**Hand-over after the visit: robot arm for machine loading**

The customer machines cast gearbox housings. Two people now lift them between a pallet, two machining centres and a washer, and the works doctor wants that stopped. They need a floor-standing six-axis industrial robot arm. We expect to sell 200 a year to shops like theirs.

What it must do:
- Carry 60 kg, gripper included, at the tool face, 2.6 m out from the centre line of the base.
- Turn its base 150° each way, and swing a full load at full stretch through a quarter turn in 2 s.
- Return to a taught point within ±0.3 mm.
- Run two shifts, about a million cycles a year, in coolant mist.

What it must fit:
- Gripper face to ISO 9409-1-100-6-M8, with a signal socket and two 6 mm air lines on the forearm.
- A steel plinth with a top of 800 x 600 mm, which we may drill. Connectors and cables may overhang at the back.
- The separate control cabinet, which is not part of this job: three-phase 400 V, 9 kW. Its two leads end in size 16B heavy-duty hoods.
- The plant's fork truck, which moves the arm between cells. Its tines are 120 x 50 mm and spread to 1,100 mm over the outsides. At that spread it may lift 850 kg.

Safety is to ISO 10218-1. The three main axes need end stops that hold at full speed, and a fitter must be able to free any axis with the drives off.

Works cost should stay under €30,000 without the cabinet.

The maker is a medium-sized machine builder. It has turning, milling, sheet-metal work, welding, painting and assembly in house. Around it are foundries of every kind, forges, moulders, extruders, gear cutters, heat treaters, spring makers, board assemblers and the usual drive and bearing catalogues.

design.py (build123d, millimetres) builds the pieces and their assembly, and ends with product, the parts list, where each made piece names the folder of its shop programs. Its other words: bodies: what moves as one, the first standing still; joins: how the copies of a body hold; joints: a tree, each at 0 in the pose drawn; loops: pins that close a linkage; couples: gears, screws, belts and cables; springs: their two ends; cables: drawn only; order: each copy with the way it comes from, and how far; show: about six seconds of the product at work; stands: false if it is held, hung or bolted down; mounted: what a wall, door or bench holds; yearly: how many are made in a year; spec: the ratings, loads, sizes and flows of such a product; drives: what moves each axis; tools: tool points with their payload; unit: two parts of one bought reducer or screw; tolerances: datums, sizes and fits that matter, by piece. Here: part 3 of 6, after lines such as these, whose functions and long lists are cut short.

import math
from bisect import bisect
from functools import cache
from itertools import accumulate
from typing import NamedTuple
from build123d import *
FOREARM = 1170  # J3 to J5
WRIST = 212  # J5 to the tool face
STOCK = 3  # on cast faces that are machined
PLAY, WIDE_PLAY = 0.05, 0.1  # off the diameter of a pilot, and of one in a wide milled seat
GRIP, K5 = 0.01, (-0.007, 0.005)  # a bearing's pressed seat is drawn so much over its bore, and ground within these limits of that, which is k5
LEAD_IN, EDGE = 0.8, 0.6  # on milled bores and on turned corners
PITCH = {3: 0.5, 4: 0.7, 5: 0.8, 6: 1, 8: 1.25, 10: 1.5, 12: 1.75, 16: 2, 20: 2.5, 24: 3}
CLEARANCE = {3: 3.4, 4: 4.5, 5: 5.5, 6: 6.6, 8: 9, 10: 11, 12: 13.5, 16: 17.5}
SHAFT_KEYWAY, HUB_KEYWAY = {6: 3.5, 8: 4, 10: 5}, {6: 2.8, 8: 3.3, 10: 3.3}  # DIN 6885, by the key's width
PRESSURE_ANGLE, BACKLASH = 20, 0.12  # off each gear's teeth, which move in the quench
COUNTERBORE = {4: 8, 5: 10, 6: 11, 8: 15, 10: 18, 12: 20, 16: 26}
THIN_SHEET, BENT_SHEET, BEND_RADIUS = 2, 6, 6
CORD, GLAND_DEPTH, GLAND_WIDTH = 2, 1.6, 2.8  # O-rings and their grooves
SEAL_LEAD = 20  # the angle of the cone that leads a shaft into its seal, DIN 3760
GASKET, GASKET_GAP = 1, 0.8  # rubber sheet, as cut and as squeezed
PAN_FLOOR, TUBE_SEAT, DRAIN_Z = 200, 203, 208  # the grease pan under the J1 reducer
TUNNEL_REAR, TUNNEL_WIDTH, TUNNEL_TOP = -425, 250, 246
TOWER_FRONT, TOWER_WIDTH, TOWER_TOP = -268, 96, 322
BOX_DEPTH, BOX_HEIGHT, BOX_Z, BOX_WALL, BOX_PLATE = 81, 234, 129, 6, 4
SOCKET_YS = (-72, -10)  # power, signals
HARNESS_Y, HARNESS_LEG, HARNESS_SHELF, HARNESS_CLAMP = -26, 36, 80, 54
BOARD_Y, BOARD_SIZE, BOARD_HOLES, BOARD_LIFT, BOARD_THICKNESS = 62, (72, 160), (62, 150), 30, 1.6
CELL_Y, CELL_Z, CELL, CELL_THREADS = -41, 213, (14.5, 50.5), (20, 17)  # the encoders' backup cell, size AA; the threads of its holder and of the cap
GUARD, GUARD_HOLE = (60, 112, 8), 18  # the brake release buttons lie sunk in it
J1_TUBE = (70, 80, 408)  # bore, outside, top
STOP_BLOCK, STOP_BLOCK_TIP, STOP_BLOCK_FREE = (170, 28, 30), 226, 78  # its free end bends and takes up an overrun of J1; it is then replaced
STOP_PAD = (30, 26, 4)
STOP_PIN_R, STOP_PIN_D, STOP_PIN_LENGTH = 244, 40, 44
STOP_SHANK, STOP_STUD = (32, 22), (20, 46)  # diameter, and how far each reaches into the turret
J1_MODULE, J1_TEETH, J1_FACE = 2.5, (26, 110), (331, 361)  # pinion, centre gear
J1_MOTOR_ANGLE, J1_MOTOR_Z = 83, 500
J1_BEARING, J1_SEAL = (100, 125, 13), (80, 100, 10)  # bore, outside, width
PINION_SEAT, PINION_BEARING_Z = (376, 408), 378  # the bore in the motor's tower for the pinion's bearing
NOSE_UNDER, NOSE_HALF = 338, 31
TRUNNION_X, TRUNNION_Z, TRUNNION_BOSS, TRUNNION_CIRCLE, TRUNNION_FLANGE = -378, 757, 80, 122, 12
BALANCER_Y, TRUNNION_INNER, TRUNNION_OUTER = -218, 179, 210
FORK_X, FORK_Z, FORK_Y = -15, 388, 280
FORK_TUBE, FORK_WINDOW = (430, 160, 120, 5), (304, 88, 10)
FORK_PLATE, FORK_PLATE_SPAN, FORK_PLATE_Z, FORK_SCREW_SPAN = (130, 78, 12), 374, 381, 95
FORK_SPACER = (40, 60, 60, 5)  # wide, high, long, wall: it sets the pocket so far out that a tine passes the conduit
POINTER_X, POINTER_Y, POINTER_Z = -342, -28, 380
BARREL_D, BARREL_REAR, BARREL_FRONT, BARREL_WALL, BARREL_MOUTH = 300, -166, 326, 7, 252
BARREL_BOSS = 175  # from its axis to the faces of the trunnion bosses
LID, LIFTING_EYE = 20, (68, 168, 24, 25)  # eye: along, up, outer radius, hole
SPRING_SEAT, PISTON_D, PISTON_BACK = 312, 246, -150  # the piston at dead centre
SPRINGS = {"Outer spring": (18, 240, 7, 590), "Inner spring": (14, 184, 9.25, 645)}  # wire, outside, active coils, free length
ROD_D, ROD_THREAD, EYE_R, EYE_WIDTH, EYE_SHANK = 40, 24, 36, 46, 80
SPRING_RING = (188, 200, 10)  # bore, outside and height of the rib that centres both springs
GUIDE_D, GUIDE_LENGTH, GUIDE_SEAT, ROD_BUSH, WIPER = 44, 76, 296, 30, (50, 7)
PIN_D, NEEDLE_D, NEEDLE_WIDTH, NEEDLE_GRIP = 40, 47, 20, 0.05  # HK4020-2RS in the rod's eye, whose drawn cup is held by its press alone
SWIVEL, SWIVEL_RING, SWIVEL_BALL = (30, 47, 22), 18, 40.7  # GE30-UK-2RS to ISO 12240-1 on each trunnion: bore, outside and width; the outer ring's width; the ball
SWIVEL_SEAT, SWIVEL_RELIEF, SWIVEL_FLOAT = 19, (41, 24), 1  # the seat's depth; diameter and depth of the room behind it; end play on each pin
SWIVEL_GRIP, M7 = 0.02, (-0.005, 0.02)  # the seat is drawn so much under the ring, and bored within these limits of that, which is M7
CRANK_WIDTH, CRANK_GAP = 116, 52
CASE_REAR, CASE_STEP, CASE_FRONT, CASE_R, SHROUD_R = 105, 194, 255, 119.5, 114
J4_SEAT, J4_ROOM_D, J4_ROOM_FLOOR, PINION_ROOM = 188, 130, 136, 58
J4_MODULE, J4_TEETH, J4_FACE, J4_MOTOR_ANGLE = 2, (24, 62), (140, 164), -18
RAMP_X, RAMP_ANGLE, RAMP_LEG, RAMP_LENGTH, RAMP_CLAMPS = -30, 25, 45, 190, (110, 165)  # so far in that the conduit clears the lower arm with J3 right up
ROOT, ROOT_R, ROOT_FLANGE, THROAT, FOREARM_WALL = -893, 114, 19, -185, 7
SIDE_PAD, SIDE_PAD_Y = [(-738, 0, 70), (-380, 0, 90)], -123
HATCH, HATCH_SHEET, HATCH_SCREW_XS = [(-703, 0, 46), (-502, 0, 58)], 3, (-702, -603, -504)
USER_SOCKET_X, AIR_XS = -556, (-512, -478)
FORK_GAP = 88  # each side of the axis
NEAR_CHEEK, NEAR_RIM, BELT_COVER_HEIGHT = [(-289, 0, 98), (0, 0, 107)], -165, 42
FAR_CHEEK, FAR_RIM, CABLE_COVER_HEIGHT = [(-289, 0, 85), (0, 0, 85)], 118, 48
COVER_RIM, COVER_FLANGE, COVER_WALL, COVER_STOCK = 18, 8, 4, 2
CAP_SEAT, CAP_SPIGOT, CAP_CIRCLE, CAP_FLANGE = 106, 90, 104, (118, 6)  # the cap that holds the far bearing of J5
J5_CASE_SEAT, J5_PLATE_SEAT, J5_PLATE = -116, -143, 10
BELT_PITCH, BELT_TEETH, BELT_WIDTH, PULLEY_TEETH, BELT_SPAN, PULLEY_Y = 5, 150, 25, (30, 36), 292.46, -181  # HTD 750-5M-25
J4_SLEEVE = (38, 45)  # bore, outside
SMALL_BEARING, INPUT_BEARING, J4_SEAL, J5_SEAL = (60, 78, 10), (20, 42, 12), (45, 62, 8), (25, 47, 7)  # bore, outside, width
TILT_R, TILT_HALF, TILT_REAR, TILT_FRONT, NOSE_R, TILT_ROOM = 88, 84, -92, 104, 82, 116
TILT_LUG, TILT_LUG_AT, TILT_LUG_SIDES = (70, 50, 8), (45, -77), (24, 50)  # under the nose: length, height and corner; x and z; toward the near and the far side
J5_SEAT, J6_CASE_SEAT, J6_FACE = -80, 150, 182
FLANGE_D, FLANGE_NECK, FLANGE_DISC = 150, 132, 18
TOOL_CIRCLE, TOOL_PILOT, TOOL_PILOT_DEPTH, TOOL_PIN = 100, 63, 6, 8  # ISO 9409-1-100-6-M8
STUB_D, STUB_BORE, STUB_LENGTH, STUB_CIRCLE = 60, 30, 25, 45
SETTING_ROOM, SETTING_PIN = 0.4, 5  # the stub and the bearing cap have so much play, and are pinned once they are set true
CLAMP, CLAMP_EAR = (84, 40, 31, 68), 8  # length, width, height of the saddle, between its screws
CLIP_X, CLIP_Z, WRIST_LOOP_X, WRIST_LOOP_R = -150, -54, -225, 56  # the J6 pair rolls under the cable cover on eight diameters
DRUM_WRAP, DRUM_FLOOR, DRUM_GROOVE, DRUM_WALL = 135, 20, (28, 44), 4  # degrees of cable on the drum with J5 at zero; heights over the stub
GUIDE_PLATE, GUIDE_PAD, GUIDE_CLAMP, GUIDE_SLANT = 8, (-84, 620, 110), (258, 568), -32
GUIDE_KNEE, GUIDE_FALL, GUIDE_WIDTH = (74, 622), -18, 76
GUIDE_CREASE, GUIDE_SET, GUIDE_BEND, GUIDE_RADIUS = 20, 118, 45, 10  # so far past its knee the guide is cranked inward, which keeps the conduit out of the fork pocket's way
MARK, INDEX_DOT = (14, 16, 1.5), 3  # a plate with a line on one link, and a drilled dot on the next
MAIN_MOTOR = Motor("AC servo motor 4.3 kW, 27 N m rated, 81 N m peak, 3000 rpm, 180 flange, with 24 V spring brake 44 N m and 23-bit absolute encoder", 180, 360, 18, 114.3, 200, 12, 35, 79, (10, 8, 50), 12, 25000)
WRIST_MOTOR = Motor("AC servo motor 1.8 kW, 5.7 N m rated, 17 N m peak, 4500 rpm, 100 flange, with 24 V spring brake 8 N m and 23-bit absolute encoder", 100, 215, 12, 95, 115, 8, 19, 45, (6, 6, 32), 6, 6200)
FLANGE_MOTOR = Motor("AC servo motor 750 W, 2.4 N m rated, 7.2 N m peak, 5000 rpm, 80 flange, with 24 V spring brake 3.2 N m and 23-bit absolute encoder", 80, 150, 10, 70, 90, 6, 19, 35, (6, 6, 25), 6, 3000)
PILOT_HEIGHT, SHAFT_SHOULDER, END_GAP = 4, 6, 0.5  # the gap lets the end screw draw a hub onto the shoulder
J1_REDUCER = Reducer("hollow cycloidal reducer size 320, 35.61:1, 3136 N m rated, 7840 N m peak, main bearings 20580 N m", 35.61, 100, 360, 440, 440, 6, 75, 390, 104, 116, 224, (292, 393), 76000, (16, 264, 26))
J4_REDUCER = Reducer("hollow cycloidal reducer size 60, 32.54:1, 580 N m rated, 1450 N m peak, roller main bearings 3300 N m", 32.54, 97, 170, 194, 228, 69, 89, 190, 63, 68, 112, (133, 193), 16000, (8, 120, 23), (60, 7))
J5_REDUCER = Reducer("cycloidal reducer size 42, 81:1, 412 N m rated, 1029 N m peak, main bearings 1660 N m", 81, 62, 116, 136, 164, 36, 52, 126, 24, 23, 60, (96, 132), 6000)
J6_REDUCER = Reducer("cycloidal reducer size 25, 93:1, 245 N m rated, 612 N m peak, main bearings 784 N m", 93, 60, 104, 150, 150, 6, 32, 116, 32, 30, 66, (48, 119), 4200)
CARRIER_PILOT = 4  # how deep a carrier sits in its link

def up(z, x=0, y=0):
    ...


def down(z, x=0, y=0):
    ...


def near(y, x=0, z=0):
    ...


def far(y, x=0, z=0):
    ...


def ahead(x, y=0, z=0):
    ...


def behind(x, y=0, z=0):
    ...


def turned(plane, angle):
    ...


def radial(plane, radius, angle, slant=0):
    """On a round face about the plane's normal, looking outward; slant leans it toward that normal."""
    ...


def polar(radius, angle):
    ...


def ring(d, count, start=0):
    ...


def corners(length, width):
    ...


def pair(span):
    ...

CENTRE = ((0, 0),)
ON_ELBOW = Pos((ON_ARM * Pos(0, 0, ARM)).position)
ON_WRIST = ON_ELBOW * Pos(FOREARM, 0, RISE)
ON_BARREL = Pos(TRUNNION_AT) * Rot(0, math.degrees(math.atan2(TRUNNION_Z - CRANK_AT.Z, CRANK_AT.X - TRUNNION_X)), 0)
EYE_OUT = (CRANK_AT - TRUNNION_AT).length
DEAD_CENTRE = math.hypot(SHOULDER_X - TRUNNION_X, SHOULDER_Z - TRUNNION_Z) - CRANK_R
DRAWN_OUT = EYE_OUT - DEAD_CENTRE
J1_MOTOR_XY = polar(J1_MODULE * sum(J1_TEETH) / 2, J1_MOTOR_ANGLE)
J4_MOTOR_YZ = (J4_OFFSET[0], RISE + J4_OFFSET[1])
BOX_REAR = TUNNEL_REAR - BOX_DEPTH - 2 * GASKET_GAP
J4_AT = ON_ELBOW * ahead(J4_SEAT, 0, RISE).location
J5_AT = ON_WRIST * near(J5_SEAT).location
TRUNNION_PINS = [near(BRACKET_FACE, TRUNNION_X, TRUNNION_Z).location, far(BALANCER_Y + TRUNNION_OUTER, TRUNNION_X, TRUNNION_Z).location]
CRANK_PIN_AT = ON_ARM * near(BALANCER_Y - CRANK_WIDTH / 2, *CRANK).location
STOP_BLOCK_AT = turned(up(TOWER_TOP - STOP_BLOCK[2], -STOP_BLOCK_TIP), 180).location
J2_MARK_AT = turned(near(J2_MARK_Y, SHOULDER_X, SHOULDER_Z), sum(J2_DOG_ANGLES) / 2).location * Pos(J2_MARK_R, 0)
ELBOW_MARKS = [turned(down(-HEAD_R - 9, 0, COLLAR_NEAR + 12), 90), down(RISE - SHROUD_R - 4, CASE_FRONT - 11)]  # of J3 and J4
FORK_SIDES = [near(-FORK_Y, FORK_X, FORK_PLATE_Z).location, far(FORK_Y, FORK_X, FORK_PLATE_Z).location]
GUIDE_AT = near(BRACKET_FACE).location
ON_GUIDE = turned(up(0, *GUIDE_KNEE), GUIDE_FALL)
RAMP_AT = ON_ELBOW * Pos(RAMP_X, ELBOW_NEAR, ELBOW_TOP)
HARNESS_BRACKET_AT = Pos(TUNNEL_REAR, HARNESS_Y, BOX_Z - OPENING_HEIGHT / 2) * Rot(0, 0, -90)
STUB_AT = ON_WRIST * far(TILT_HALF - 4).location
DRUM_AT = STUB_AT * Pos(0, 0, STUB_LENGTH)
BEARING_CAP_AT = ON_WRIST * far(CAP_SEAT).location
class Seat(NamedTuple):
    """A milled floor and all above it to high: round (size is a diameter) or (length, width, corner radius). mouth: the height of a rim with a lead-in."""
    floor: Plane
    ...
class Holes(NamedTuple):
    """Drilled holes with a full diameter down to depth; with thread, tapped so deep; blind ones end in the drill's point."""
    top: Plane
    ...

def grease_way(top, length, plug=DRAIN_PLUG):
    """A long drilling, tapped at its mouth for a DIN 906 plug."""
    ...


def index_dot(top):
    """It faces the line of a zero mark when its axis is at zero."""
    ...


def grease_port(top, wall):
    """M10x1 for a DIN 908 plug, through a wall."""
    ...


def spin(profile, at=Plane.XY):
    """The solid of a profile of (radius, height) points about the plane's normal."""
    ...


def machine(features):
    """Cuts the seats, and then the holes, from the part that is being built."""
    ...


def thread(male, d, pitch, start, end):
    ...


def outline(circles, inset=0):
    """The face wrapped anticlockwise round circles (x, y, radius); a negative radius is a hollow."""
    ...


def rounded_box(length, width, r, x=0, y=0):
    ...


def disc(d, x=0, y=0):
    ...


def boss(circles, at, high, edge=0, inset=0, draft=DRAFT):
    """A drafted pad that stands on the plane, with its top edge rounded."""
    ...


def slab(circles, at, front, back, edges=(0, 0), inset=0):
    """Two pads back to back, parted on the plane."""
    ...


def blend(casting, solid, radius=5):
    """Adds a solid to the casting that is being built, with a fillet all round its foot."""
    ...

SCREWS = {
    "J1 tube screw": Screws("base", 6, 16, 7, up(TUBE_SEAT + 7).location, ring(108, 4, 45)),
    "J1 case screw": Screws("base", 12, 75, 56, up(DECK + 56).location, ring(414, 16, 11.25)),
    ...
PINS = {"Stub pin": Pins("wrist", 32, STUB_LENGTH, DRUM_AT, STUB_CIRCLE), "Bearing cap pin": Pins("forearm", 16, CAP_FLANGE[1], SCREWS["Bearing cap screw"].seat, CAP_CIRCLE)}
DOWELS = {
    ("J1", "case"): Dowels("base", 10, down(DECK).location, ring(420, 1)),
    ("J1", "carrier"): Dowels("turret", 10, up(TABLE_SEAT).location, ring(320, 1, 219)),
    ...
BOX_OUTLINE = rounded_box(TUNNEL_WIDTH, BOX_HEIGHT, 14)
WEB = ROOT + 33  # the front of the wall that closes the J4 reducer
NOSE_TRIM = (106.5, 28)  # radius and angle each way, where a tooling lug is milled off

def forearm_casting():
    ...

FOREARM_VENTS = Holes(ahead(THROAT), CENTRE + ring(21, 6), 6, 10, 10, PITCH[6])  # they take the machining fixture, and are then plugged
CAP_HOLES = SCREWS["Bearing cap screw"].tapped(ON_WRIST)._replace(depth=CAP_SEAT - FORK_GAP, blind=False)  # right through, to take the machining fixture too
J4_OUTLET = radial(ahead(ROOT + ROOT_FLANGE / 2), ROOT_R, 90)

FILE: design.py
FOREARM_CUTS = [
    FOREARM_VENTS,
    Seat(behind(ROOT), 2 * ROOT_R + 26, STOCK),
    Seat(behind(ROOT + 10), J4_REDUCER.spigot, 10, 10),
    Seat(behind(ROOT + 21), 78, 11, 11),
    Seat(behind(WEB), J4_SLEEVE[1], WEB - ROOT - 21, WEB - ROOT - 21),
    SCREWS["J4 case screw"].tapped(ON_WRIST, ROOT_FLANGE), SCREWS["J4 sleeve screw"].tapped(ON_WRIST, WEB - ROOT - 21),
    Seat(near(SIDE_PAD_Y, -615), (410, 190, 12), STOCK), SCREWS["Hatch screw"].tapped(ON_WRIST, 10),
    Seat(near(NEAR_RIM, -140), (520, 240, 60), STOCK), SCREWS["Belt cover screw"].tapped(ON_WRIST),
    Seat(near(J5_PLATE_SEAT, -280), (174, 152, 76), 25), SCREWS["Motor plate screw"].tapped(ON_WRIST),
    Seat(near(J5_CASE_SEAT), J5_REDUCER.flange + 4, 32),
    Seat(near(-FORK_GAP), J5_REDUCER.body, -FORK_GAP - J5_CASE_SEAT, -FORK_GAP - J5_CASE_SEAT),
    SCREWS["J5 case screw"].tapped(ON_WRIST),
    Seat(far(FAR_RIM, -145), (484, 194, 60), STOCK), SCREWS["Cable cover screw"].tapped(ON_WRIST), SCREWS["Clip screw"].tapped(ON_WRIST), SCREWS["Bundle clip screw"].tapped(ON_WRIST),
    Seat(far(CAP_SEAT), CAP_FLANGE[0] + 4, FAR_RIM - CAP_SEAT),
    Seat(far(FORK_GAP), CAP_SPIGOT, CAP_SEAT - FORK_GAP, CAP_SEAT - FORK_GAP), CAP_HOLES, PINS["Bearing cap pin"].in_link(ON_WRIST),
    Seat(behind(ROOT + 15, 0, 78), 24, 5), grease_way(J4_OUTLET, 28), DOWELS["J4", "case"].in_link(ON_WRIST), DOWELS["J5", "case"].in_link(ON_WRIST),
    index_dot(down(-ROOT_R - 9, ROOT + ROOT_FLANGE / 2)), index_dot(ahead(NOSE_TRIM[0], -FORK_GAP - 9)),
]


def make_forearm():
    with BuildPart() as forearm:
        add(forearm_casting())
        machine(FOREARM_CUTS)
        with BuildSketch(near(-FORK_GAP + 1)):
            SlotArc(Edge.make_circle(NOSE_TRIM[0] + 10, start_angle=-NOSE_TRIM[1], end_angle=NOSE_TRIM[1]), 20)
        extrude(amount=-NEAR_RIM, mode=Mode.SUBTRACT)
    return forearm.part


class Cover(NamedTuple):
    """A pan on its rim at z = 0, with a flange for the screws and a wide bevel."""
    circles: list
    high: float
    bevel: float


def dome(cover, start, wall=0):
    pan = boss(cover.circles, up(start), cover.high - wall - start, inset=COVER_RIM - COVER_WALL + wall, draft=4)
    return pan.chamfer(cover.bevel - 0.75 * wall, None, pan.faces().sort_by(Axis.Z)[-1].edges())


def cover_solid(cover):
    with BuildPart() as solid:
        add(boss(cover.circles, up(-COVER_STOCK), COVER_FLANGE + COVER_STOCK, 3))
        add(dome(cover, COVER_FLANGE - 1))
    return solid.part


def cover_casting(cover):
    with BuildPart() as casting:
        add(cover_solid(cover))
        add(dome(cover, -COVER_STOCK, COVER_WALL), mode=Mode.SUBTRACT)
    return casting.part


BELT_COVER, CABLE_COVER = Cover(NEAR_CHEEK, BELT_COVER_HEIGHT, 20), Cover(FAR_CHEEK, CABLE_COVER_HEIGHT, 10)
BELT_COVER_AT = ON_WRIST * near(NEAR_RIM - GASKET_GAP).location
CABLE_COVER_AT = ON_WRIST * turned(far(FAR_RIM + GASKET_GAP), 180).location
COVER_FACE = Seat(down(0, -140), (520, 240, 60), COVER_STOCK)
BELT_COVER_CUTS = [COVER_FACE, SCREWS["Belt cover screw"].sunk(12, BELT_COVER_AT), SCREWS["Belt cover screw"].through(BELT_COVER_AT, depth=4)]
CABLE_COVER_CUTS = [COVER_FACE, SCREWS["Cable cover screw"].sunk(12, CABLE_COVER_AT), SCREWS["Cable cover screw"].through(CABLE_COVER_AT, depth=4)]


def make_belt_cover():
    with BuildPart() as cover:
        add(cover_casting(BELT_COVER))
        machine(BELT_COVER_CUTS)
    return cover.part


def make_cable_cover():
    with BuildPart() as cover:
        add(cover_casting(CABLE_COVER))
        machine(CABLE_COVER_CUTS)
    return cover.part


# ================================================================ Tilt housing
@cache
def tilt_solid():
    with BuildPart() as housing:
        add(slab(disc(2 * TILT_R), near(0), TILT_HALF + STOCK, TILT_HALF + STOCK, (12, 12)))
        add(spin([(0, TILT_REAR - STOCK), (60, TILT_REAR - STOCK), (66, TILT_REAR + 6), (72, -40), (NOSE_R - 2, 30), (NOSE_R, 60), (NOSE_R, TILT_FRONT + STOCK), (0, TILT_FRONT + STOCK)], ahead(0)))
        add(slab(rounded_box(*TILT_LUG, *TILT_LUG_AT), near(0), *TILT_LUG_SIDES, (5, 5)))  # the lug under the nose
    return housing.part


@cache
def tilt_room():
    """The room for the J6 motor."""
    with BuildPart() as room:
        add(spin([(0, TILT_REAR - 30), (44, TILT_REAR - 30), (44, TILT_REAR + 12), (TILT_ROOM / 2 - 2, TILT_REAR + 24), (TILT_ROOM / 2, -40), (TILT_ROOM / 2, TILT_FRONT - 12),
                  (TILT_ROOM / 2 - STOCK, TILT_FRONT - 9), (TILT_ROOM / 2 - STOCK, TILT_FRONT + 30), (0, TILT_FRONT + 30)], ahead(0)))
        add(slab(disc(2 * (TILT_R - FOREARM_WALL)), near(0), 57, 63, (8, 8)))
    return room.part


@cache
def tilt_casting():
    with BuildPart() as housing:
        add(tilt_solid())
        add(tilt_room(), mode=Mode.SUBTRACT)
    return housing.part


TILT_CUTS = [
    Seat(near(-TILT_HALF), 2 * TILT_R, STOCK),
    Seat(near(J5_SEAT), J5_REDUCER.carrier, CARRIER_PILOT, CARRIER_PILOT), SCREWS["J5 carrier screw"].tapped(ON_WRIST, 30), DOWELS["J5", "carrier"].in_link(ON_WRIST),
    Seat(far(TILT_HALF), 2 * TILT_R, STOCK),
    Seat(far(TILT_HALF - 4), STUB_D, 4, 4),
    Seat(far(50), STUB_BORE, 30), SCREWS["Stub screw"].tapped(ON_WRIST), PINS["Stub pin"].in_link(ON_WRIST),
    Seat(ahead(TILT_FRONT), 2 * NOSE_R + 6, STOCK),
    Seat(ahead(TILT_FRONT - 12), TILT_ROOM, 12, 12), SCREWS["J6 case screw"].tapped(ON_WRIST),
    Seat(behind(TILT_REAR), 136, STOCK), SCREWS["Wrist cover screw"].tapped(ON_WRIST),
]


def make_tilt_housing():
    with BuildPart() as housing:
        add(tilt_casting())
        machine(TILT_CUTS)
    return housing.part


# ================================================================ Balancer barrel, lid and connector box
@cache
def barrel_solid():
    r = BARREL_D / 2
    with BuildPart() as barrel:
        with BuildSketch():
            Polygon((BARREL_REAR - STOCK, 0), (BARREL_FRONT, 0), (BARREL_FRONT, 50), (BARREL_FRONT - 2, r), (BARREL_REAR - STOCK, r), align=None)
            fillet(vertices().group_by(Axis.Y)[-1].sort_by(Axis.X)[-1], 16)
        revolve(axis=Axis.X)
        for side in (near(-120), far(120)):
            add(boss(disc(84), side, BARREL_BOSS - 120 + STOCK, 3, draft=5))
        along, high, outer, hole = LIFTING_EYE
        blend(barrel, slab([(along - 46, r - 12, 4), (along + 46, r - 12, 4), (along + 52, r + 22, -22), (along, high, outer), (along - 52, r + 22, -22)], near(0), 8, 8, (3, 3)))
    return barrel.part


@cache
def barrel_room():
    """The spring chamber, with the boss that guides the rod."""
    r, boss_end = BARREL_D / 2 - BARREL_WALL, GUIDE_SEAT - GUIDE_LENGTH
    inner, outer, crest = SPRING_RING[0] / 2, SPRING_RING[1] / 2, SPRING_SEAT - SPRING_RING[2]
    return spin([(0, BARREL_REAR - 60), (BARREL_MOUTH / 2 - STOCK, BARREL_REAR - 60), (BARREL_MOUTH / 2 - STOCK, BARREL_REAR + 24), (r, BARREL_REAR + 40), (r, SPRING_SEAT - 10), (r - 10, SPRING_SEAT),
                 (outer, SPRING_SEAT), (outer - 0.5, crest), (inner + 0.5, crest), (inner, SPRING_SEAT),
                 (54, SPRING_SEAT), (48, SPRING_SEAT - 6), (46, GUIDE_SEAT - 12), (33, GUIDE_SEAT - 24), (32, boss_end), (GUIDE_D / 2 - STOCK, boss_end), (GUIDE_D / 2 - STOCK, GUIDE_SEAT + STOCK),
                 (34, GUIDE_SEAT + STOCK), (34, BARREL_FRONT + 50), (0, BARREL_FRONT + 50)], ahead(0))


@cache
def barrel_casting():
    with BuildPart() as barrel:
        add(barrel_solid())
        add(barrel_room(), mode=Mode.SUBTRACT)
    return barrel.part


BARREL_BREATHERS = Holes(ahead(BARREL_FRONT), ring(130, 4, 45), 9, BARREL_FRONT - SPRING_SEAT)
SHACKLE_HOLE = Holes(near(-8, *LIFTING_EYE[:2]), CENTRE, LIFTING_EYE[3], 16)
TRUNNION_FACES = near(-BARREL_BOSS), far(BARREL_BOSS)
SWIVEL_SEATS = [Seat(side.offset(-SWIVEL_SEAT), SWIVEL[1] - SWIVEL_GRIP, SWIVEL_SEAT, SWIVEL_SEAT) for side in TRUNNION_FACES]
BARREL_CUTS = [
    Seat(behind(BARREL_REAR), BARREL_D + 10, STOCK),
    Seat(behind(BARREL_REAR + 30), BARREL_MOUTH, 30, 30), SCREWS["Lid screw"].tapped(ON_BARREL),
    Seat(ahead(GUIDE_SEAT), 74, BARREL_FRONT - GUIDE_SEAT),
    Seat(ahead(GUIDE_SEAT - WIPER[1]), WIPER[0], WIPER[1], WIPER[1]),
    Seat(ahead(GUIDE_SEAT - GUIDE_LENGTH), GUIDE_D, GUIDE_LENGTH - WIPER[1], GUIDE_LENGTH - WIPER[1]),
    BARREL_BREATHERS,
    *(Seat(side, 90, STOCK) for side in TRUNNION_FACES), *SWIVEL_SEATS,
    *(Seat(side.offset(-SWIVEL_RELIEF[1]), SWIVEL_RELIEF[0], SWIVEL_RELIEF[1] - SWIVEL_SEAT) for side in TRUNNION_FACES),
    SHACKLE_HOLE,
]


def make_balancer_barrel():
    with BuildPart() as barrel:
        add(barrel_casting())
        machine(BARREL_CUTS)
    return barrel.part


LID_AT = ON_BARREL * behind(BARREL_REAR).location
LID_BREATHERS = Holes(up(LID), ring(130, 4, 45), 9, 8)
LID_CUTS = [Seat(down(0), BARREL_D + 10, STOCK), LID_BREATHERS, SCREWS["Lid screw"].sunk(10, LID_AT), SCREWS["Lid screw"].through(LID_AT)]


def lid_solid():
    return boss(disc(BARREL_D), up(-STOCK), LID + STOCK, 12)


def lid_casting():
    with BuildPart() as lid:
        add(lid_solid())
        add(boss(disc(BARREL_MOUTH - 6), up(-STOCK), LID + STOCK - 8, 4, draft=10), mode=Mode.SUBTRACT)
    return lid.part


def make_balancer_lid():
    with BuildPart() as lid:
        add(lid_casting())
        machine(LID_CUTS)
    return lid.part


BOX_AT = behind(TUNNEL_REAR - GASKET_GAP, 0, BOX_Z).location
BOX_CUTS = [*(Seat(face, (TUNNEL_WIDTH + 10, BOX_HEIGHT + 10, 14), COVER_STOCK) for face in (down(0), up(BOX_DEPTH))), SCREWS["Box screw"].through(BOX_AT, BOX_PLATE + GASKET_GAP, BOX_DEPTH)]


def box_casting():
    with BuildPart() as box:
        add(boss(BOX_OUTLINE, up(-COVER_STOCK), BOX_DEPTH + 2 * COVER_STOCK, draft=1))
        add(boss(rounded_box(TUNNEL_WIDTH, BOX_HEIGHT, 50), down(BOX_DEPTH + COVER_STOCK), BOX_DEPTH + 2 * COVER_STOCK, inset=BOX_WALL + 1, draft=1), mode=Mode.SUBTRACT)
    return box.part


def make_connector_box():
    with BuildPart() as box:
        add(box_casting())
        machine(BOX_CUTS)
    return box.part


# ================================================================ Turned pieces
class Turned(NamedTuple):
    """A stepped piece about z, from start on: (diameter, the z where it ends) outside and in the bore; grooves are (diameter, from, to).
    leads: the diameters that a cone for a seal starts from, at the lower and the upper end."""
    start: float
    outside: tuple
    bore: tuple = ()
    grooves: tuple = ()
    leads: tuple = (0, 0)


def contour(start, steps, side):
    """The (radius, z) corners of steps, each edge that stands out broken; side is 1 outside and -1 in a bore."""
    points = []
    for k, (d, end) in enumerate(steps):
        low, high = (d > 0 and (n in (-1, len(steps)) or side * (d - steps[n][0]) > 1) for n in (k - 1, k + 1))
        points += [(d / 2 - side * EDGE, start), (d / 2, start + EDGE)] if low else [(d / 2, start)]
        points += [(d / 2, end - EDGE), (d / 2 - side * EDGE, end)] if high else [(d / 2, end)]
        start = end
    return points


def outer_contour(piece):
    points = contour(piece.start, piece.outside, 1)
    for d, end, way in zip(piece.leads, (0, -1), (1, -1)):
        if d:
            z, r = points[end][1], points[end + way][0]
            points[end], points[end + way] = (d / 2, z), (r, z + way * (r - d / 2) / math.tan(math.radians(SEAL_LEAD)))
    return points


def turn(piece):
    """Revolves a stepped piece into the part that is being built."""
    bore = piece.bore or ((0, piece.outside[-1][1]),)
    add(spin(outer_contour(piece) + contour(piece.start, bore, -1)[::-1]))
    for d, low, high in piece.grooves:
        add(spin([(d / 2, low), (d, low), (d, high), (d / 2, high)]), mode=Mode.SUBTRACT)


def cut_teeth(module, teeth, low, high):
    """Hobs 20 degree involute teeth into the part that is being built; one points along +x."""
    pitch = module * teeth / 2
    base, root = pitch * math.cos(math.radians(PRESSURE_ANGLE)), pitch - 1.25 * module
    involute = lambda r: math.degrees(math.tan(a := math.acos(base / max(r, base))) - a)
    half_gap = lambda r: math.degrees((math.pi * module / 2 + BACKLASH) / (2 * pitch)) + involute(r) - involute(pitch)
    radii = max(base, root + 0.4 * module), pitch + 0.2 * module, pitch + 1.1 * module
    flanks = [[polar(r, 180 / teeth + side * half_gap(r)) for r in radii] for side in (1, -1)]
    feet = [polar(root, 180 / teeth + side * half_gap(radii[0]) * 0.55) for side in (1, -1)]
    knees = [polar(root + 0.25 * module, 180 / teeth + side * half_gap(radii[0]) * 0.92) for side in (1, -1)]
    edges = [Edge.make_three_point_arc(*flank) for flank in flanks] + [Edge.make_line(flanks[0][2], flanks[1][2])]
    edges += Wire.make_polygon([flanks[0][0], knees[0], *feet, knees[1], flanks[1][0]], close=False).edges()
    gap = Pos(0, 0, low) * Solid.extrude(Face(Wire(edges)), (0, 0, high - low))
    add([Rot(0, 0, 360 * k / teeth) * gap for k in range(teeth)], mode=Mode.SUBTRACT)


def cut_keyway(motor, low, high):
    """DIN 6885, in a hub, toward +x."""
    width = motor.key[0]
    add(Solid.make_box(motor.shaft / 2 + HUB_KEYWAY[width], width, high - low, up(low, 0, -width / 2)), mode=Mode.SUBTRACT)


def tip_diameter(module, teeth):
    return module * (teeth + 2)


def pinion_turn(teeth, angle):
    """How far a pinion that stands at this angle from its wheel is turned, for their teeth to mesh."""
    return angle + 180 + (angle + 180 / teeth[1]) * teeth[1] / teeth[0]


# ---------------------------------------------------------------- J1 and J4: spur stages round the cable ways
CABLE_TUBE = Turned(TUBE_SEAT - 12, ((J1_TUBE[1] - PLAY, TUBE_SEAT), (124, TUBE_SEAT + 7), (J1_TUBE[1], J1_TUBE[2])), ((J1_TUBE[0], J1_TUBE[2]),),
                    ((J1_TUBE[1] - 2 * GLAND_DEPTH, TUBE_SEAT - 8, TUBE_SEAT - 8 + GLAND_WIDTH),), (0, 75.5))
CABLE_TUBE_CUTS = [SCREWS["J1 tube screw"].through()]
J1_GEAR_AT = up(J1_FACE[0]).location
J1_WIDTH = J1_FACE[1] - J1_FACE[0]
J1_GEAR = Turned(0, ((tip_diameter(J1_MODULE, J1_TEETH[1]), J1_WIDTH), (108, J1_WIDTH + 7), (J1_BEARING[0] + GRIP, J1_WIDTH + 7 + J1_BEARING[2])), ((J1_REDUCER.bore - 4, 5), (86, J1_WIDTH + 7 + J1_BEARING[2])))
J1_GEAR_JACKS = Holes(up(J1_WIDTH), ring(200, 3), 10, J1_WIDTH, J1_WIDTH, PITCH[10])  # to draw it off its pilot
J1_GEAR_CUTS = [J1_GEAR_JACKS, SCREWS["J1 gear screw"].sunk(J1_WIDTH - 14, J1_GEAR_AT), SCREWS["J1 gear screw"].through(J1_GEAR_AT), Seat(up(0), 56, J1_WIDTH, spots=ring(186, 6, 30))]
J1_ROTOR_AT = turned(up(J1_MOTOR_Z, *J1_MOTOR_XY), pinion_turn(J1_TEETH, J1_MOTOR_ANGLE)).location
J1_PINION_FACE = (J1_FACE[0] - 2 - J1_MOTOR_Z, J1_FACE[1] + 2 - J1_MOTOR_Z)
PINION_SHOULDER = PINION_BEARING_Z - J1_MOTOR_Z
J1_PINION = Turned(J1_PINION_FACE[0], ((tip_diameter(J1_MODULE, J1_TEETH[0]), J1_PINION_FACE[1]), (64, PINION_SHOULDER), (SMALL_BEARING[0] + GRIP, PINION_SHOULDER + SMALL_BEARING[2] + 1), (56, -SHAFT_SHOULDER)),
                   ((44, -MAIN_MOTOR.reach), (MAIN_MOTOR.shaft, -SHAFT_SHOULDER)), ((56, J1_PINION_FACE[1], PINION_SHOULDER - 3),))  # the groove lets the hob run out
J4_GEAR_FACE = (J4_FACE[0] - J4_SEAT, J4_FACE[1] - J4_SEAT)
J4_GEAR = Turned(J4_GEAR_FACE[0] - 6 - SMALL_BEARING[2], ((SMALL_BEARING[0] + GRIP, J4_GEAR_FACE[0] - 6), (66, J4_GEAR_FACE[0]), (tip_diameter(J4_MODULE, J4_TEETH[1]), J4_GEAR_FACE[1]), (92, -10)),
                 ((48, -15), (J4_REDUCER.bore - 4, -10)))
J4_GEAR_CUTS = [SCREWS["J4 gear screw"].sunk(10, J4_AT), SCREWS["J4 gear screw"].through(J4_AT)]
J4_ROTOR_AT = ON_ELBOW * turned(behind(CASE_REAR, *J4_MOTOR_YZ), 180 - pinion_turn(J4_TEETH, J4_MOTOR_ANGLE)).location
J4_PINION_FACE = (CASE_REAR - J4_FACE[1] - 1, CASE_REAR - J4_FACE[0] + 1)
J4_PINION = Turned(J4_PINION_FACE[0], ((tip_diameter(J4_MODULE, J4_TEETH[0]), J4_PINION_FACE[1]), (34, -SHAFT_SHOULDER)), ((28, -WRIST_MOTOR.reach), (WRIST_MOTOR.shaft, -SHAFT_SHOULDER)))
SLEEVE_FLANGE = FOREARM + ROOT + 16 - J4_SEAT
CABLE_SLEEVE = Turned(CASE_REAR - 2 - J4_SEAT, ((J4_SLEEVE[1], SLEEVE_FLANGE), (77, SLEEVE_FLANGE + 5), (J4_SLEEVE[1] - PLAY, SLEEVE_FLANGE + 17)), ((J4_SLEEVE[0], SLEEVE_FLANGE + 17),),
                      ((J4_SLEEVE[1] - 2 * GLAND_DEPTH, SLEEVE_FLANGE + 10, SLEEVE_FLANGE + 10 + GLAND_WIDTH),), (41.6, 0))
CABLE_SLEEVE_CUTS = [SCREWS["J4 sleeve screw"].through(J4_AT)]


def make_cable_tube():
    with BuildPart() as tube:
        turn(CABLE_TUBE)
        machine(CABLE_TUBE_CUTS)
    return tube.part


def make_j1_centre_gear():
    with BuildPart() as gear:
        turn(J1_GEAR)
        machine(J1_GEAR_CUTS)
        cut_teeth(J1_MODULE, J1_TEETH[1], 0, J1_WIDTH)
    return gear.part


def make_j1_pinion():
    with BuildPart() as pinion:
        turn(J1_PINION)
        cut_keyway(MAIN_MOTOR, -MAIN_MOTOR.reach, -SHAFT_SHOULDER)
        cut_teeth(J1_MODULE, J1_TEETH[0], *J1_PINION_FACE)
    return pinion.part


def make_j4_centre_gear():
    with BuildPart() as gear:
        turn(J4_GEAR)
        machine(J4_GEAR_CUTS)
        cut_teeth(J4_MODULE, J4_TEETH[1], *J4_GEAR_FACE)
    return gear.part


def make_j4_pinion():
    with BuildPart() as pinion:
        turn(J4_PINION)
        cut_keyway(WRIST_MOTOR, -WRIST_MOTOR.reach, -SHAFT_SHOULDER)
        cut_teeth(J4_MODULE, J4_TEETH[0], *J4_PINION_FACE)
    return pinion.part


def make_cable_sleeve():
    with BuildPart() as sleeve:
        turn(CABLE_SLEEVE)
        machine(CABLE_SLEEVE_CUTS)
    return sleeve.part


# ---------------------------------------------------------------- Balancer
JOURNAL_FROM = BARREL_BOSS - SWIVEL_SEAT + (SWIVEL_RING + SWIVEL[2]) / 2 + SWIVEL_FLOAT - TRUNNION_OUTER
TRUNNION_PIN = Turned(JOURNAL_FROM - SWIVEL_FLOAT - SWIVEL[2], ((SWIVEL[0] - 0.02, JOURNAL_FROM), (60 - PLAY, 0), (140, TRUNNION_FLANGE)))

TRUNNION_PIN_CUTS = [SCREWS["Near trunnion screw"].sunk(8, TRUNNION_PINS[0]), SCREWS["Near trunnion screw"].through(TRUNNION_PINS[0]),
                     Holes(up(TRUNNION_FLANGE), ring(TRUNNION_CIRCLE, 2, -22.5), 8, TRUNNION_FLANGE, TRUNNION_FLANGE, PITCH[8])]  # for the screws that jack it out
CRANK_PIN = Turned(1 - CRANK_WIDTH, ((PIN_D - 0.02, 0), (100, 12)))
CRANK_PIN_CUTS = [SCREWS["Crank screw"].sunk(8, CRANK_PIN_AT), SCREWS["Crank screw"].through(CRANK_PIN_AT)]
PISTON_X, PISTON_HUB, NUT_SEAT, NUT_HEIGHT, INNER_SEAT = PISTON_BACK + DRAWN_OUT, 24, 8, 21.5, 6
PISTON_AT = ON_BARREL * ahead(PISTON_X).location
PISTON = Turned(-12, ((PISTON_D, 0), (202, INNER_SEAT), (154, INNER_SEAT + 6), (70, PISTON_HUB)), ((54, NUT_SEAT), (ROD_THREAD + 0.2, PISTON_HUB)))
ROD_SHOULDER, ROD_STUD, ROD_RELIEF = DEAD_CENTRE - EYE_SHANK - PISTON_BACK, 34, 6
ROD = Turned(NUT_SEAT - 26, ((ROD_THREAD, PISTON_HUB), (ROD_D - PLAY, ROD_SHOULDER), (ROD_THREAD, ROD_SHOULDER + ROD_STUD)), grooves=((19.6, ROD_SHOULDER, ROD_SHOULDER + ROD_RELIEF),))
ROD_THREADS = [thread(True, ROD_THREAD, PITCH[ROD_THREAD], ROD.start, NUT_SEAT + 6), thread(True, ROD_THREAD, PITCH[ROD_THREAD], ROD_SHOULDER + ROD_STUD, ROD_SHOULDER + ROD_RELIEF)]
WIPER_AT = ON_BARREL * ahead(GUIDE_SEAT - WIPER[1]).location
ROD_BUSHES = [ON_BARREL * ahead(x).location for x in (GUIDE_SEAT - GUIDE_LENGTH + 2, GUIDE_SEAT - WIPER[1] - 2 - ROD_BUSH)]
EYE_AT = ON_BARREL * near(EYE_WIDTH / 2, EYE_OUT).location
EYE_NECK = 44
EYE_OUTLINE = [(0, 0, EYE_R), (-math.sqrt((EYE_R + 16) ** 2 - (EYE_NECK / 2 + 16) ** 2) - 0.5, EYE_NECK / 2 + 16, -16), (3 - EYE_SHANK, EYE_NECK / 2 - 3, 3),
               (3 - EYE_SHANK, 3 - EYE_NECK / 2, 3), (-math.sqrt((EYE_R + 16) ** 2 - (EYE_NECK / 2 + 16) ** 2) - 0.5, -EYE_NECK / 2 - 16, -16)]
EYE_CUTS = [Seat(up(0), NEEDLE_D - NEEDLE_GRIP, EYE_WIDTH, EYE_WIDTH), Holes(behind(-EYE_SHANK, 0, EYE_WIDTH / 2), CENTRE, ROD_THREAD, 45, 39, PITCH[ROD_THREAD], blind=True)]
SPRING_SEATS = {"Outer spring": PISTON_X, "Inner spring": PISTON_X + INNER_SEAT}


def make_trunnion_pin():
    with BuildPart() as pin:
        turn(TRUNNION_PIN)
        machine(TRUNNION_PIN_CUTS)
    return pin.part


def make_crank_pin():
    with BuildPart() as pin:
        turn(CRANK_PIN)
        machine(CRANK_PIN_CUTS)
    return pin.part


def make_piston():
    with BuildPart() as piston:
        turn(PISTON)
    return piston.part


def make_piston_rod():
    with BuildPart() as rod:
        turn(ROD)
    return rod.part


def make_rod_bush():
    """Wrapped steel, lined with PTFE, to ISO 3547; it runs without grease."""
    with BuildPart() as bush:
        turn(Turned(0, ((GUIDE_D + NEEDLE_GRIP, ROD_BUSH),), ((ROD_D + PLAY, ROD_BUSH),)))
    return bush.part


def make_rod_eye():
    with BuildPart() as eye:
        extrude(outline(EYE_OUTLINE), EYE_WIDTH, (0, 0, 1))
        machine(EYE_CUTS)
    return eye.part


def coil_spring(name):
    """The room that a coil takes as it is fitted."""
    wire, outside = SPRINGS[name][:2]
    with BuildPart() as spring:
        with BuildSketch():
            Circle(outside / 2)
            Circle(outside / 2 - wire, mode=Mode.SUBTRACT)
        extrude(amount=SPRING_SEAT - SPRING_SEATS[name])
    return spring.part


def make_outer_spring():
    return coil_spring("Outer spring")


def make_inner_spring():
    return coil_spring("Inner spring")


# ---------------------------------------------------------------- Wrist
CAP_FLOOR = J5_REDUCER.length + 1
INPUT_BEARING_Z = CAP_FLOOR + 1 + J5_SEAL[2]
INPUT_CAP = Turned(J5_REDUCER.flange_to, ((J5_REDUCER.flange, J5_REDUCER.flange_to + 8), (138, CAP_FLOOR + 9), (60, INPUT_BEARING_Z + INPUT_BEARING[2] + 2)),
                   ((J5_REDUCER.spigot, CAP_FLOOR), (J5_SEAL[1], INPUT_BEARING_Z), (INPUT_BEARING[1] + PLAY, INPUT_BEARING_Z + INPUT_BEARING[2]), (36, INPUT_BEARING_Z + INPUT_BEARING[2] + 2)))
INPUT_PORTS = [up(CAP_FLOOR + 9, *spot) for spot in ring(96, 2, 90)]  # grease goes in below and comes out above
INPUT_CAP_CUTS = [SCREWS["J5 case screw"].through(J5_AT, depth=8), *(grease_port(port, 9) for port in INPUT_PORTS)]
STUB = Turned(0, ((STUB_D - SETTING_ROOM, 4.5), (66, 14), (SMALL_BEARING[0] + GRIP, STUB_LENGTH)), ((STUB_BORE, STUB_LENGTH),))
STUB_CUTS = [SCREWS["Stub screw"].through(STUB_AT), PINS["Stub pin"].through(STUB_AT), SCREWS["Drum screw"].tapped(STUB_AT)]
BEARING_CAP = Turned(-14, ((CAP_SPIGOT - SETTING_ROOM, 0), CAP_FLANGE), ((SMALL_BEARING[1], -1), (72, CAP_FLANGE[1])))  # the bearing is free along its bore
BEARING_CAP_CUTS = [SCREWS["Bearing cap screw"].through(BEARING_CAP_AT), PINS["Bearing cap pin"].through(BEARING_CAP_AT)]
ADAPTER_AT = ON_WRIST * ahead(TILT_FRONT).location
ADAPTER_LENGTH, ADAPTER_WEB = J6_CASE_SEAT - TILT_FRONT, 16
ADAPTER = Turned(-4, ((TILT_ROOM - WIDE_PLAY, 0), (2 * NOSE_R, ADAPTER_LENGTH)), ((108, 0), (FLANGE_MOTOR.pilot, ADAPTER_WEB), (J6_REDUCER.spigot, ADAPTER_LENGTH)))
WRIST_MARK_AT = ON_WRIST * near(2 - NOSE_R, TILT_FRONT + 18).location
J6_OUTLET = radial(up(ADAPTER_WEB - 2), NOSE_R, 90)
ADAPTER_CUTS = [SCREWS["J6 case screw"].through(ADAPTER_AT, J6_REDUCER.flange_to - 13), SCREWS["J6 motor screw"].tapped(ADAPTER_AT, ADAPTER_WEB),
                Seat(Plane(ADAPTER_AT.inverse() * WRIST_MARK_AT), (2 * MARK[0] + 14, 44, 6), 2), grease_way(J6_OUTLET, 48), DOWELS["J6", "case"].in_link(ADAPTER_AT)]
FLANGE_AT = ON_WRIST * ahead(J6_FACE).location
FLANGE_LENGTH = WRIST - J6_FACE
FLANGE_PORT = up(FLANGE_LENGTH - 14)
TOOL_FLANGE = Turned(-CARRIER_PILOT, ((FLANGE_NECK, FLANGE_LENGTH - FLANGE_DISC), (FLANGE_D, FLANGE_LENGTH)),
                     ((J6_REDUCER.carrier, 0), (42, 2), (24, 4), (0, FLANGE_LENGTH - 14), (24, FLANGE_LENGTH - 12), (58, FLANGE_LENGTH - TOOL_PILOT_DEPTH), (TOOL_PILOT, FLANGE_LENGTH)))
TOOL_FLANGE_CUTS = [SCREWS["Flange screw"].sunk(10, FLANGE_AT), SCREWS["Flange screw"].through(FLANGE_AT), grease_port(FLANGE_PORT, FLANGE_LENGTH - 18),
                    Holes(up(FLANGE_LENGTH), ring(TOOL_CIRCLE, 6), 8, 19, 14, PITCH[8], blind=True), Holes(up(FLANGE_LENGTH, 0, TOOL_CIRCLE / 2), CENTRE, TOOL_PIN, 10, blind=True, reamed=True)]
FLANGE_INDEX = [DOWELS["J6", "carrier"].in_link(FLANGE_AT), index_dot(radial(up(FLANGE_LENGTH - FLANGE_DISC / 2), FLANGE_D / 2, 180))]
MOTOR_PLATE_AT = ON_WRIST * near(J5_PLATE_SEAT, -BELT_SPAN).location
MOTOR_PLATE = [(0, 0, 71), *((u, v, 9) for u, v in SCREWS["Motor plate screw"].spots[2:])]
MOTOR_PLATE_CUTS = [Seat(up(0), WRIST_MOTOR.pilot, J5_PLATE), SCREWS["J5 motor screw"].tapped(MOTOR_PLATE_AT, J5_PLATE),
                    Seat(up(0), (CLEARANCE[6] + 5, CLEARANCE[6], CLEARANCE[6] / 2), J5_PLATE, spots=SCREWS["Motor plate screw"].spots)]  # slots, to tension the belt


def make_input_cap():
    with BuildPart() as cap:
        turn(INPUT_CAP)
        machine(INPUT_CAP_CUTS)
    return cap.part


def make_wrist_stub():
    with BuildPart() as stub:
        turn(STUB)
        machine(STUB_CUTS)
    return stub.part


def make_bearing_cap():
    with BuildPart() as cap:
        turn(BEARING_CAP)
        machine(BEARING_CAP_CUTS)
    return cap.part


def make_cable_drum():
    """It turns with the wrist and winds up the J6 pair, which a curved wall leads on to the stub's bore without flexing."""
    (low, high), rim, flange, bore = DRUM_GROOVE, WRIST_LOOP_R - POWER_CABLE["J6"] / 2, WRIST_LOOP_R + 5, STUB_BORE / 2 + 3
    inner, under, entry = rim - DRUM_WALL, DRUM_FLOOR - DRUM_WALL, 90 + DRUM_WRAP
    with BuildPart() as drum:
        add(spin([(bore, 0), (STUB_D / 2, 0), (STUB_D / 2, under), (rim, under), (rim, low - 3), (flange, low - 3), (flange, low - 1), (rim, low), (inner, low), (inner, DRUM_FLOOR), (bore, DRUM_FLOOR)]))
        with BuildSketch(up(low)):
            with BuildLine():
                wall = CenterArc((0, 0), rim - DRUM_WALL / 2, entry + 50, 310)
                JernArc(wall @ 1, wall % 1, rim - DRUM_WALL / 2 - WRIST_LOOP_R / 2, 110)
            trace(line_width=DRUM_WALL)
        extrude(amount=high - low)
        extrude(drum.faces().filter_by_position(Axis.Z, low, low).filter_by(lambda face: face.normal_at().Z < 0), low - DRUM_FLOOR)
        add(spin([(inner, high), (rim, high), (flange, high + 1), (flange, high + 3), (inner, high + 3)]))
        machine([Seat(down(6), COUNTERBORE[5], 6, spots=SCREWS["Stub screw"].spots), SCREWS["Drum screw"].through(DRUM_AT)])
    return drum.part


def make_j6_adapter():
    with BuildPart() as adapter:
        turn(ADAPTER)
        machine(ADAPTER_CUTS)
    return adapter.part


def make_tool_flange():
    """Its face is to ISO 9409-1-100-6-M8."""
    with BuildPart() as flange:
        turn(TOOL_FLANGE)
        machine(TOOL_FLANGE_CUTS + FLANGE_INDEX)
    return flange.part


def make_motor_plate():
    with BuildPart() as plate:
        extrude(outline(MOTOR_PLATE), J5_PLATE, (0, 0, 1))
        machine(MOTOR_PLATE_CUTS)
    return plate.part


# ---------------------------------------------------------------- Stops
STOP_PIN_AT = up(NOSE_UNDER, STOP_PIN_R).location
STOP_PIN = Turned(-STOP_PIN_LENGTH, ((STOP_PIN_D, 0), (STOP_SHANK[0] - PLAY, STOP_SHANK[1]), STOP_STUD), grooves=((16.4, STOP_SHANK[1], STOP_SHANK[1] + 5),))  # the shank takes the blow
STOP_PIN_THREADS = [thread(True, STOP_STUD[0], PITCH[STOP_STUD[0]], STOP_STUD[1], STOP_PIN.grooves[0][2])]
STOP_PIN_CUTS = [Holes(ahead(STOP_PIN_D / 2, 0, -10), CENTRE, 8, STOP_PIN_D)]  # for a tommy bar
STOP_BLOCK_OUTLINE = rounded_box(STOP_BLOCK[0], STOP_BLOCK[1], 8, STOP_BLOCK[0] / 2)
STOP_BLOCK_CUTS = [SCREWS["J1 stop screw"].sunk(11, STOP_BLOCK_AT), SCREWS["J1 stop screw"].through(STOP_BLOCK_AT)]
STOP_PAD_OUTLINE = rounded_box(*STOP_PAD[:2], 2)
STOP_PADS = [STOP_BLOCK_AT * face(side * STOP_BLOCK[1] / 2, 8 + STOP_PAD[0] / 2, STOP_BLOCK[2] / 2).location for face, side in ((near, -1), (far, 1))]


def make_stop_pin():
    with BuildPart() as pin:
        turn(STOP_PIN)
        machine(STOP_PIN_CUTS)
    return pin.part


def make_stop_block():
    with BuildPart() as block:
        extrude(outline(STOP_BLOCK_OUTLINE), STOP_BLOCK[2], (0, 0, 1))
        machine(STOP_BLOCK_CUTS)
    return block.part


def make_stop_pad():
    with BuildPart() as pad:
        extrude(outline(STOP_PAD_OUTLINE), STOP_PAD[2], (0, 0, 1))
    return pad.part


# ================================================================ Sheet and tube
PLATE_AT = behind(BOX_REAR, 0, BOX_Z).location
BUTTON_SPOTS = tuple((-BOARD_Y + u, v) for u in (-14, 14) for v in (-28, 0, 28))  # brake release, one an axis
SOCKET_CUT_OUT = (35, 82, 3)  # for a size 16B bulkhead housing
CONNECTOR_PLATE_CUTS = [Seat(up(0), SOCKET_CUT_OUT, BOX_PLATE, spots=tuple((-y, 0) for y in SOCKET_YS)), SCREWS["Box screw"].through(PLATE_AT, depth=BOX_PLATE), SCREWS["Standoff screw"].through(PLATE_AT),
                        SCREWS["Power socket screw"].tapped(PLATE_AT, BOX_PLATE), SCREWS["Signal socket screw"].tapped(PLATE_AT, BOX_PLATE), Holes(up(BOX_PLATE), BUTTON_SPOTS, 12, BOX_PLATE, BOX_PLATE, 1),
                        SCREWS["Guard screw"].tapped(PLATE_AT, BOX_PLATE), Holes(up(BOX_PLATE, -CELL_Y, CELL_Z - BOX_Z), CENTRE, CELL_THREADS[0], BOX_PLATE, BOX_PLATE, 1)]
GUARD_AT = PLATE_AT * Pos(0, 0, BOX_PLATE)
GUARD_OUTLINE = rounded_box(*GUARD[:2], 8, -BOARD_Y)
GUARD_CUTS = [Holes(up(GUARD[2]), BUTTON_SPOTS, GUARD_HOLE, GUARD[2]), SCREWS["Guard screw"].through(GUARD_AT)]
GUIDE_HALF, GUIDE_MITRE = GUIDE_WIDTH / 2, math.tan(math.radians(GUIDE_FALL / 2))
GUIDE_RUN = GUIDE_SET / math.tan(math.radians(GUIDE_BEND))
GUIDE_CUTS = [SCREWS["Guide screw"].through(GUIDE_AT), SCREWS["Guide clamp screw"].tapped(GUIDE_AT, GUIDE_PLATE)]
BRACKET_WIDTH = CLAMP[0] + 8
HARNESS_BRACKET_CUTS = [SCREWS["Bracket screw"].through(HARNESS_BRACKET_AT), SCREWS["Base clamp screw"].tapped(HARNESS_BRACKET_AT, BENT_SHEET)]
RAMP_CUTS = [SCREWS["Ramp screw"].through(RAMP_AT), SCREWS["Ramp clamp screw"].tapped(RAMP_AT, BENT_SHEET), SCREWS["End clamp screw"].tapped(RAMP_AT, BENT_SHEET)]
HATCH_AT = ON_WRIST * near(SIDE_PAD_Y - GASKET_GAP).location
HATCH_CUTS = [SCREWS["Hatch screw"].through(HATCH_AT), SCREWS["User socket screw"].tapped(HATCH_AT, HATCH_SHEET), Holes(up(HATCH_SHEET, USER_SOCKET_X), CENTRE, 25, HATCH_SHEET),
              Holes(up(HATCH_SHEET), tuple((x, 0) for x in AIR_XS), 14.5, HATCH_SHEET)]
WRIST_COVER_AT = ON_WRIST * behind(TILT_REAR - GASKET_GAP).location
WRIST_COVER_OUTLINE = disc(120)
WRIST_COVER_CUTS = [SCREWS["Wrist cover screw"].through(WRIST_COVER_AT)]
POINTER_AT = behind(POINTER_X, 0, POINTER_Z).location
POINTER_OUTLINE = [(14, 8, 3), (-14, 8, 3), (-14, -10, 3), (-POINTER_Y, TOWER_TOP + 6 - POINTER_Z, 1)]
POINTER_CUTS = [SCREWS["Pointer screw"].through(POINTER_AT)]
MARK_OUTLINE, TICK = rounded_box(*MARK[:2], 1), (12, 0.3, 0.3)  # length, width and depth of its line
MARKS = [up(TOWER_TOP, POINTER_X - 8, POINTER_Y).location, J2_MARK_AT, *(ON_ELBOW * at.location for at in ELBOW_MARKS), *(WRIST_MARK_AT * Pos(spot) for spot in pair(MARK[0] + 2))]  # J1 to J6
FORK_PLATE_OUTLINE = rounded_box(*FORK_PLATE[:2], 8)
FORK_PLATE_CUTS = [Holes(up(FORK_PLATE[2]), pair(FORK_SCREW_SPAN) + CENTRE, CLEARANCE[12], FORK_PLATE[2])]  # the middle one vents the spacer
FORK_PLATES = [side * Pos(u, 0) for side in FORK_SIDES for u, _ in pair(FORK_PLATE_SPAN)]
FORK_SPACERS = [at * Pos(0, 0, FORK_PLATE[2]) for at in FORK_PLATES]
FORK_POCKETS = [side * Pos(0, FORK_Z - FORK_PLATE_Z, FORK_PLATE[2] + FORK_SPACER[2] + FORK_TUBE[1] / 2) for side in FORK_SIDES]
FORK_CORNER = 10
FORK_CUTS = [Seat(face(side * (FORK_TUBE[1] / 2 - FORK_TUBE[3])), FORK_WINDOW, FORK_TUBE[3]) for face, side in ((up, 1), (down, -1))]
BOARD_OUTLINE = rounded_box(*BOARD_SIZE, 3)


def gasket(circles, window, name):
    """The outline of a gasket, and its openings: a window, and holes for these screws."""
    return circles, [window, *(disc(CLEARANCE[SCREWS[name].size], *spot) for spot in SCREWS[name].spots)]


def shrunk(circles, by):
    return [(x, y, r - by) for x, y, r in circles]


GASKETS = {"Box gasket": gasket(BOX_OUTLINE, shrunk(rounded_box(TUNNEL_WIDTH, BOX_HEIGHT, 50), BOX_WALL + 3), "Box screw"),
           "Belt cover gasket": gasket(NEAR_CHEEK, shrunk(NEAR_CHEEK, COVER_RIM - 2), "Belt cover screw"),
           "Cable cover gasket": gasket(FAR_CHEEK, shrunk(FAR_CHEEK, COVER_RIM - 2), "Cable cover screw"),
           "Hatch gasket": gasket(HATCH, shrunk(HATCH, 16), "Hatch screw"),
           "Wrist cover gasket": gasket(WRIST_COVER_OUTLINE, shrunk(WRIST_COVER_OUTLINE, 16), "Wrist cover screw")}
UNDER_COVER = Pos(0, 0, -(GASKET + GASKET_GAP) / 2)


def make_gasket(name):
    circles, openings = GASKETS[name]
    with BuildPart() as sheet:
        extrude(outline(circles), GASKET, (0, 0, 1))
        for opening in openings:
            extrude(outline(opening), GASKET, (0, 0, 1), mode=Mode.SUBTRACT)
    return sheet.part


def plate(circles, thickness, cuts):
    with BuildPart() as sheet:
        extrude(outline(circles), thickness, (0, 0, 1))
        machine(cuts)
    return sheet.part


def make_connector_plate():
    return plate(BOX_OUTLINE, BOX_PLATE, CONNECTOR_PLATE_CUTS)


def make_button_guard():
    return plate(GUARD_OUTLINE, GUARD[2], GUARD_CUTS)


def guide_outline(stretch=0):
    """Seen from the side; in the flat its end lies further out by stretch."""
    along = lambda s, t, r: (*list(ON_GUIDE.from_local_coords((s, t)))[:2], r)
    below, above = (along(t * GUIDE_MITRE, t, r) for t, r in ((-GUIDE_HALF - 30, -30), (GUIDE_HALF - 30, 30)))
    end = [along(s + stretch, t, r) for s, t, r in ((230, 8 - GUIDE_HALF, 8), (242, 18, 8), (160, GUIDE_HALF - 30, 30))]
    return [(-129, 665, 10), (-129, 575, 10), (-39, 575, 10), (-16, GUIDE_KNEE[1] - GUIDE_HALF - 10, -10), below, *end, above, (-16, GUIDE_KNEE[1] + GUIDE_HALF + 10, -10), (-39, 665, 10)]


def make_conduit_guide():
    middle = GUIDE_PLATE / 2
    with BuildPart() as guide:
        with BuildSketch(ON_GUIDE.location * near(0).location):
            with BuildLine():
                FilletPolyline((-260, middle), (GUIDE_CREASE, middle), (GUIDE_CREASE + GUIDE_RUN, middle - GUIDE_SET), (260, middle - GUIDE_SET), radius=GUIDE_RADIUS + middle)
            trace(line_width=GUIDE_PLATE)
        extrude(amount=2 * GUIDE_WIDTH, both=True)
        add(boss(guide_outline(), up(-GUIDE_SET), GUIDE_SET + GUIDE_PLATE, draft=0), mode=Mode.INTERSECT)
        machine(GUIDE_CUTS)
    return guide.part


def make_forearm_hatch():
    return plate(HATCH, HATCH_SHEET, HATCH_CUTS)


def make_wrist_cover():
    return plate(WRIST_COVER_OUTLINE, THIN_SHEET, WRIST_COVER_CUTS)


def make_j1_pointer():
    return plate(POINTER_OUTLINE, THIN_SHEET, POINTER_CUTS)


def make_zero_mark():
    return plate(MARK_OUTLINE, MARK[2], [Seat(up(MARK[2] - TICK[2]), (*TICK[:2], TICK[1] / 2), TICK[2])])


def make_fork_plate():
    return plate(FORK_PLATE_OUTLINE, FORK_PLATE[2], FORK_PLATE_CUTS)


def make_brake_board():
    """Brake release and encoder backup."""
    return plate(BOARD_OUTLINE, BOARD_THICKNESS, [Holes(up(BOARD_THICKNESS), corners(*BOARD_HOLES), 3.2, BOARD_THICKNESS)])


def bent_bracket(leg, angle, length, cuts):
    """A leg that is screwed to a wall, and a shelf for clamps that rises from it at this angle."""
    with BuildPart() as bracket:
        with BuildSketch(Plane.YZ):
            with BuildLine():
                bend = CenterArc((BEND_RADIUS, 0), BEND_RADIUS + BENT_SHEET / 2, 180, angle - 90)
                PolarLine(bend @ 0, leg, 270)
                PolarLine(bend @ 1, length, angle)
            trace(line_width=BENT_SHEET)
        extrude(amount=BRACKET_WIDTH / 2, both=True)
        fillet([e for e in bracket.edges() if abs(e.length - BENT_SHEET) < 0.01 and (e.center() - Vector(e.center().X, 0, 0)).length > leg - 1], 6)
        machine(cuts)
    return bracket.part


def make_conduit_ramp():
    return bent_bracket(RAMP_LEG, RAMP_ANGLE, RAMP_LENGTH, RAMP_CUTS)


def make_harness_bracket():
    """It carries the clamp in the base, where the twist of J1 ends."""
    return bent_bracket(HARNESS_LEG, 0, HARNESS_SHELF, HARNESS_BRACKET_CUTS)


def fork_tube():
    length, wide, high, wall = FORK_TUBE
    with BuildPart() as tube:
        with BuildSketch(Plane.YZ):
            RectangleRounded(high, wide, FORK_CORNER)
            RectangleRounded(high - 2 * wall, wide - 2 * wall, FORK_CORNER - wall, mode=Mode.SUBTRACT)
        extrude(amount=length / 2, both=True)
    return tube.part


def make_fork_spacer():
    wide, high, length, wall = FORK_SPACER
    with BuildPart() as spacer:
        with BuildSketch():
            RectangleRounded(wide, high, FORK_CORNER)
            RectangleRounded(wide - 2 * wall, high - 2 * wall, FORK_CORNER - wall, mode=Mode.SUBTRACT)
        extrude(amount=length)
    return spacer.part


def make_fork_pocket():
    """A hollow section for the tine of a lift truck."""
    with BuildPart() as pocket:
        add(fork_tube())
        machine(FORK_CUTS)
    return pocket.part
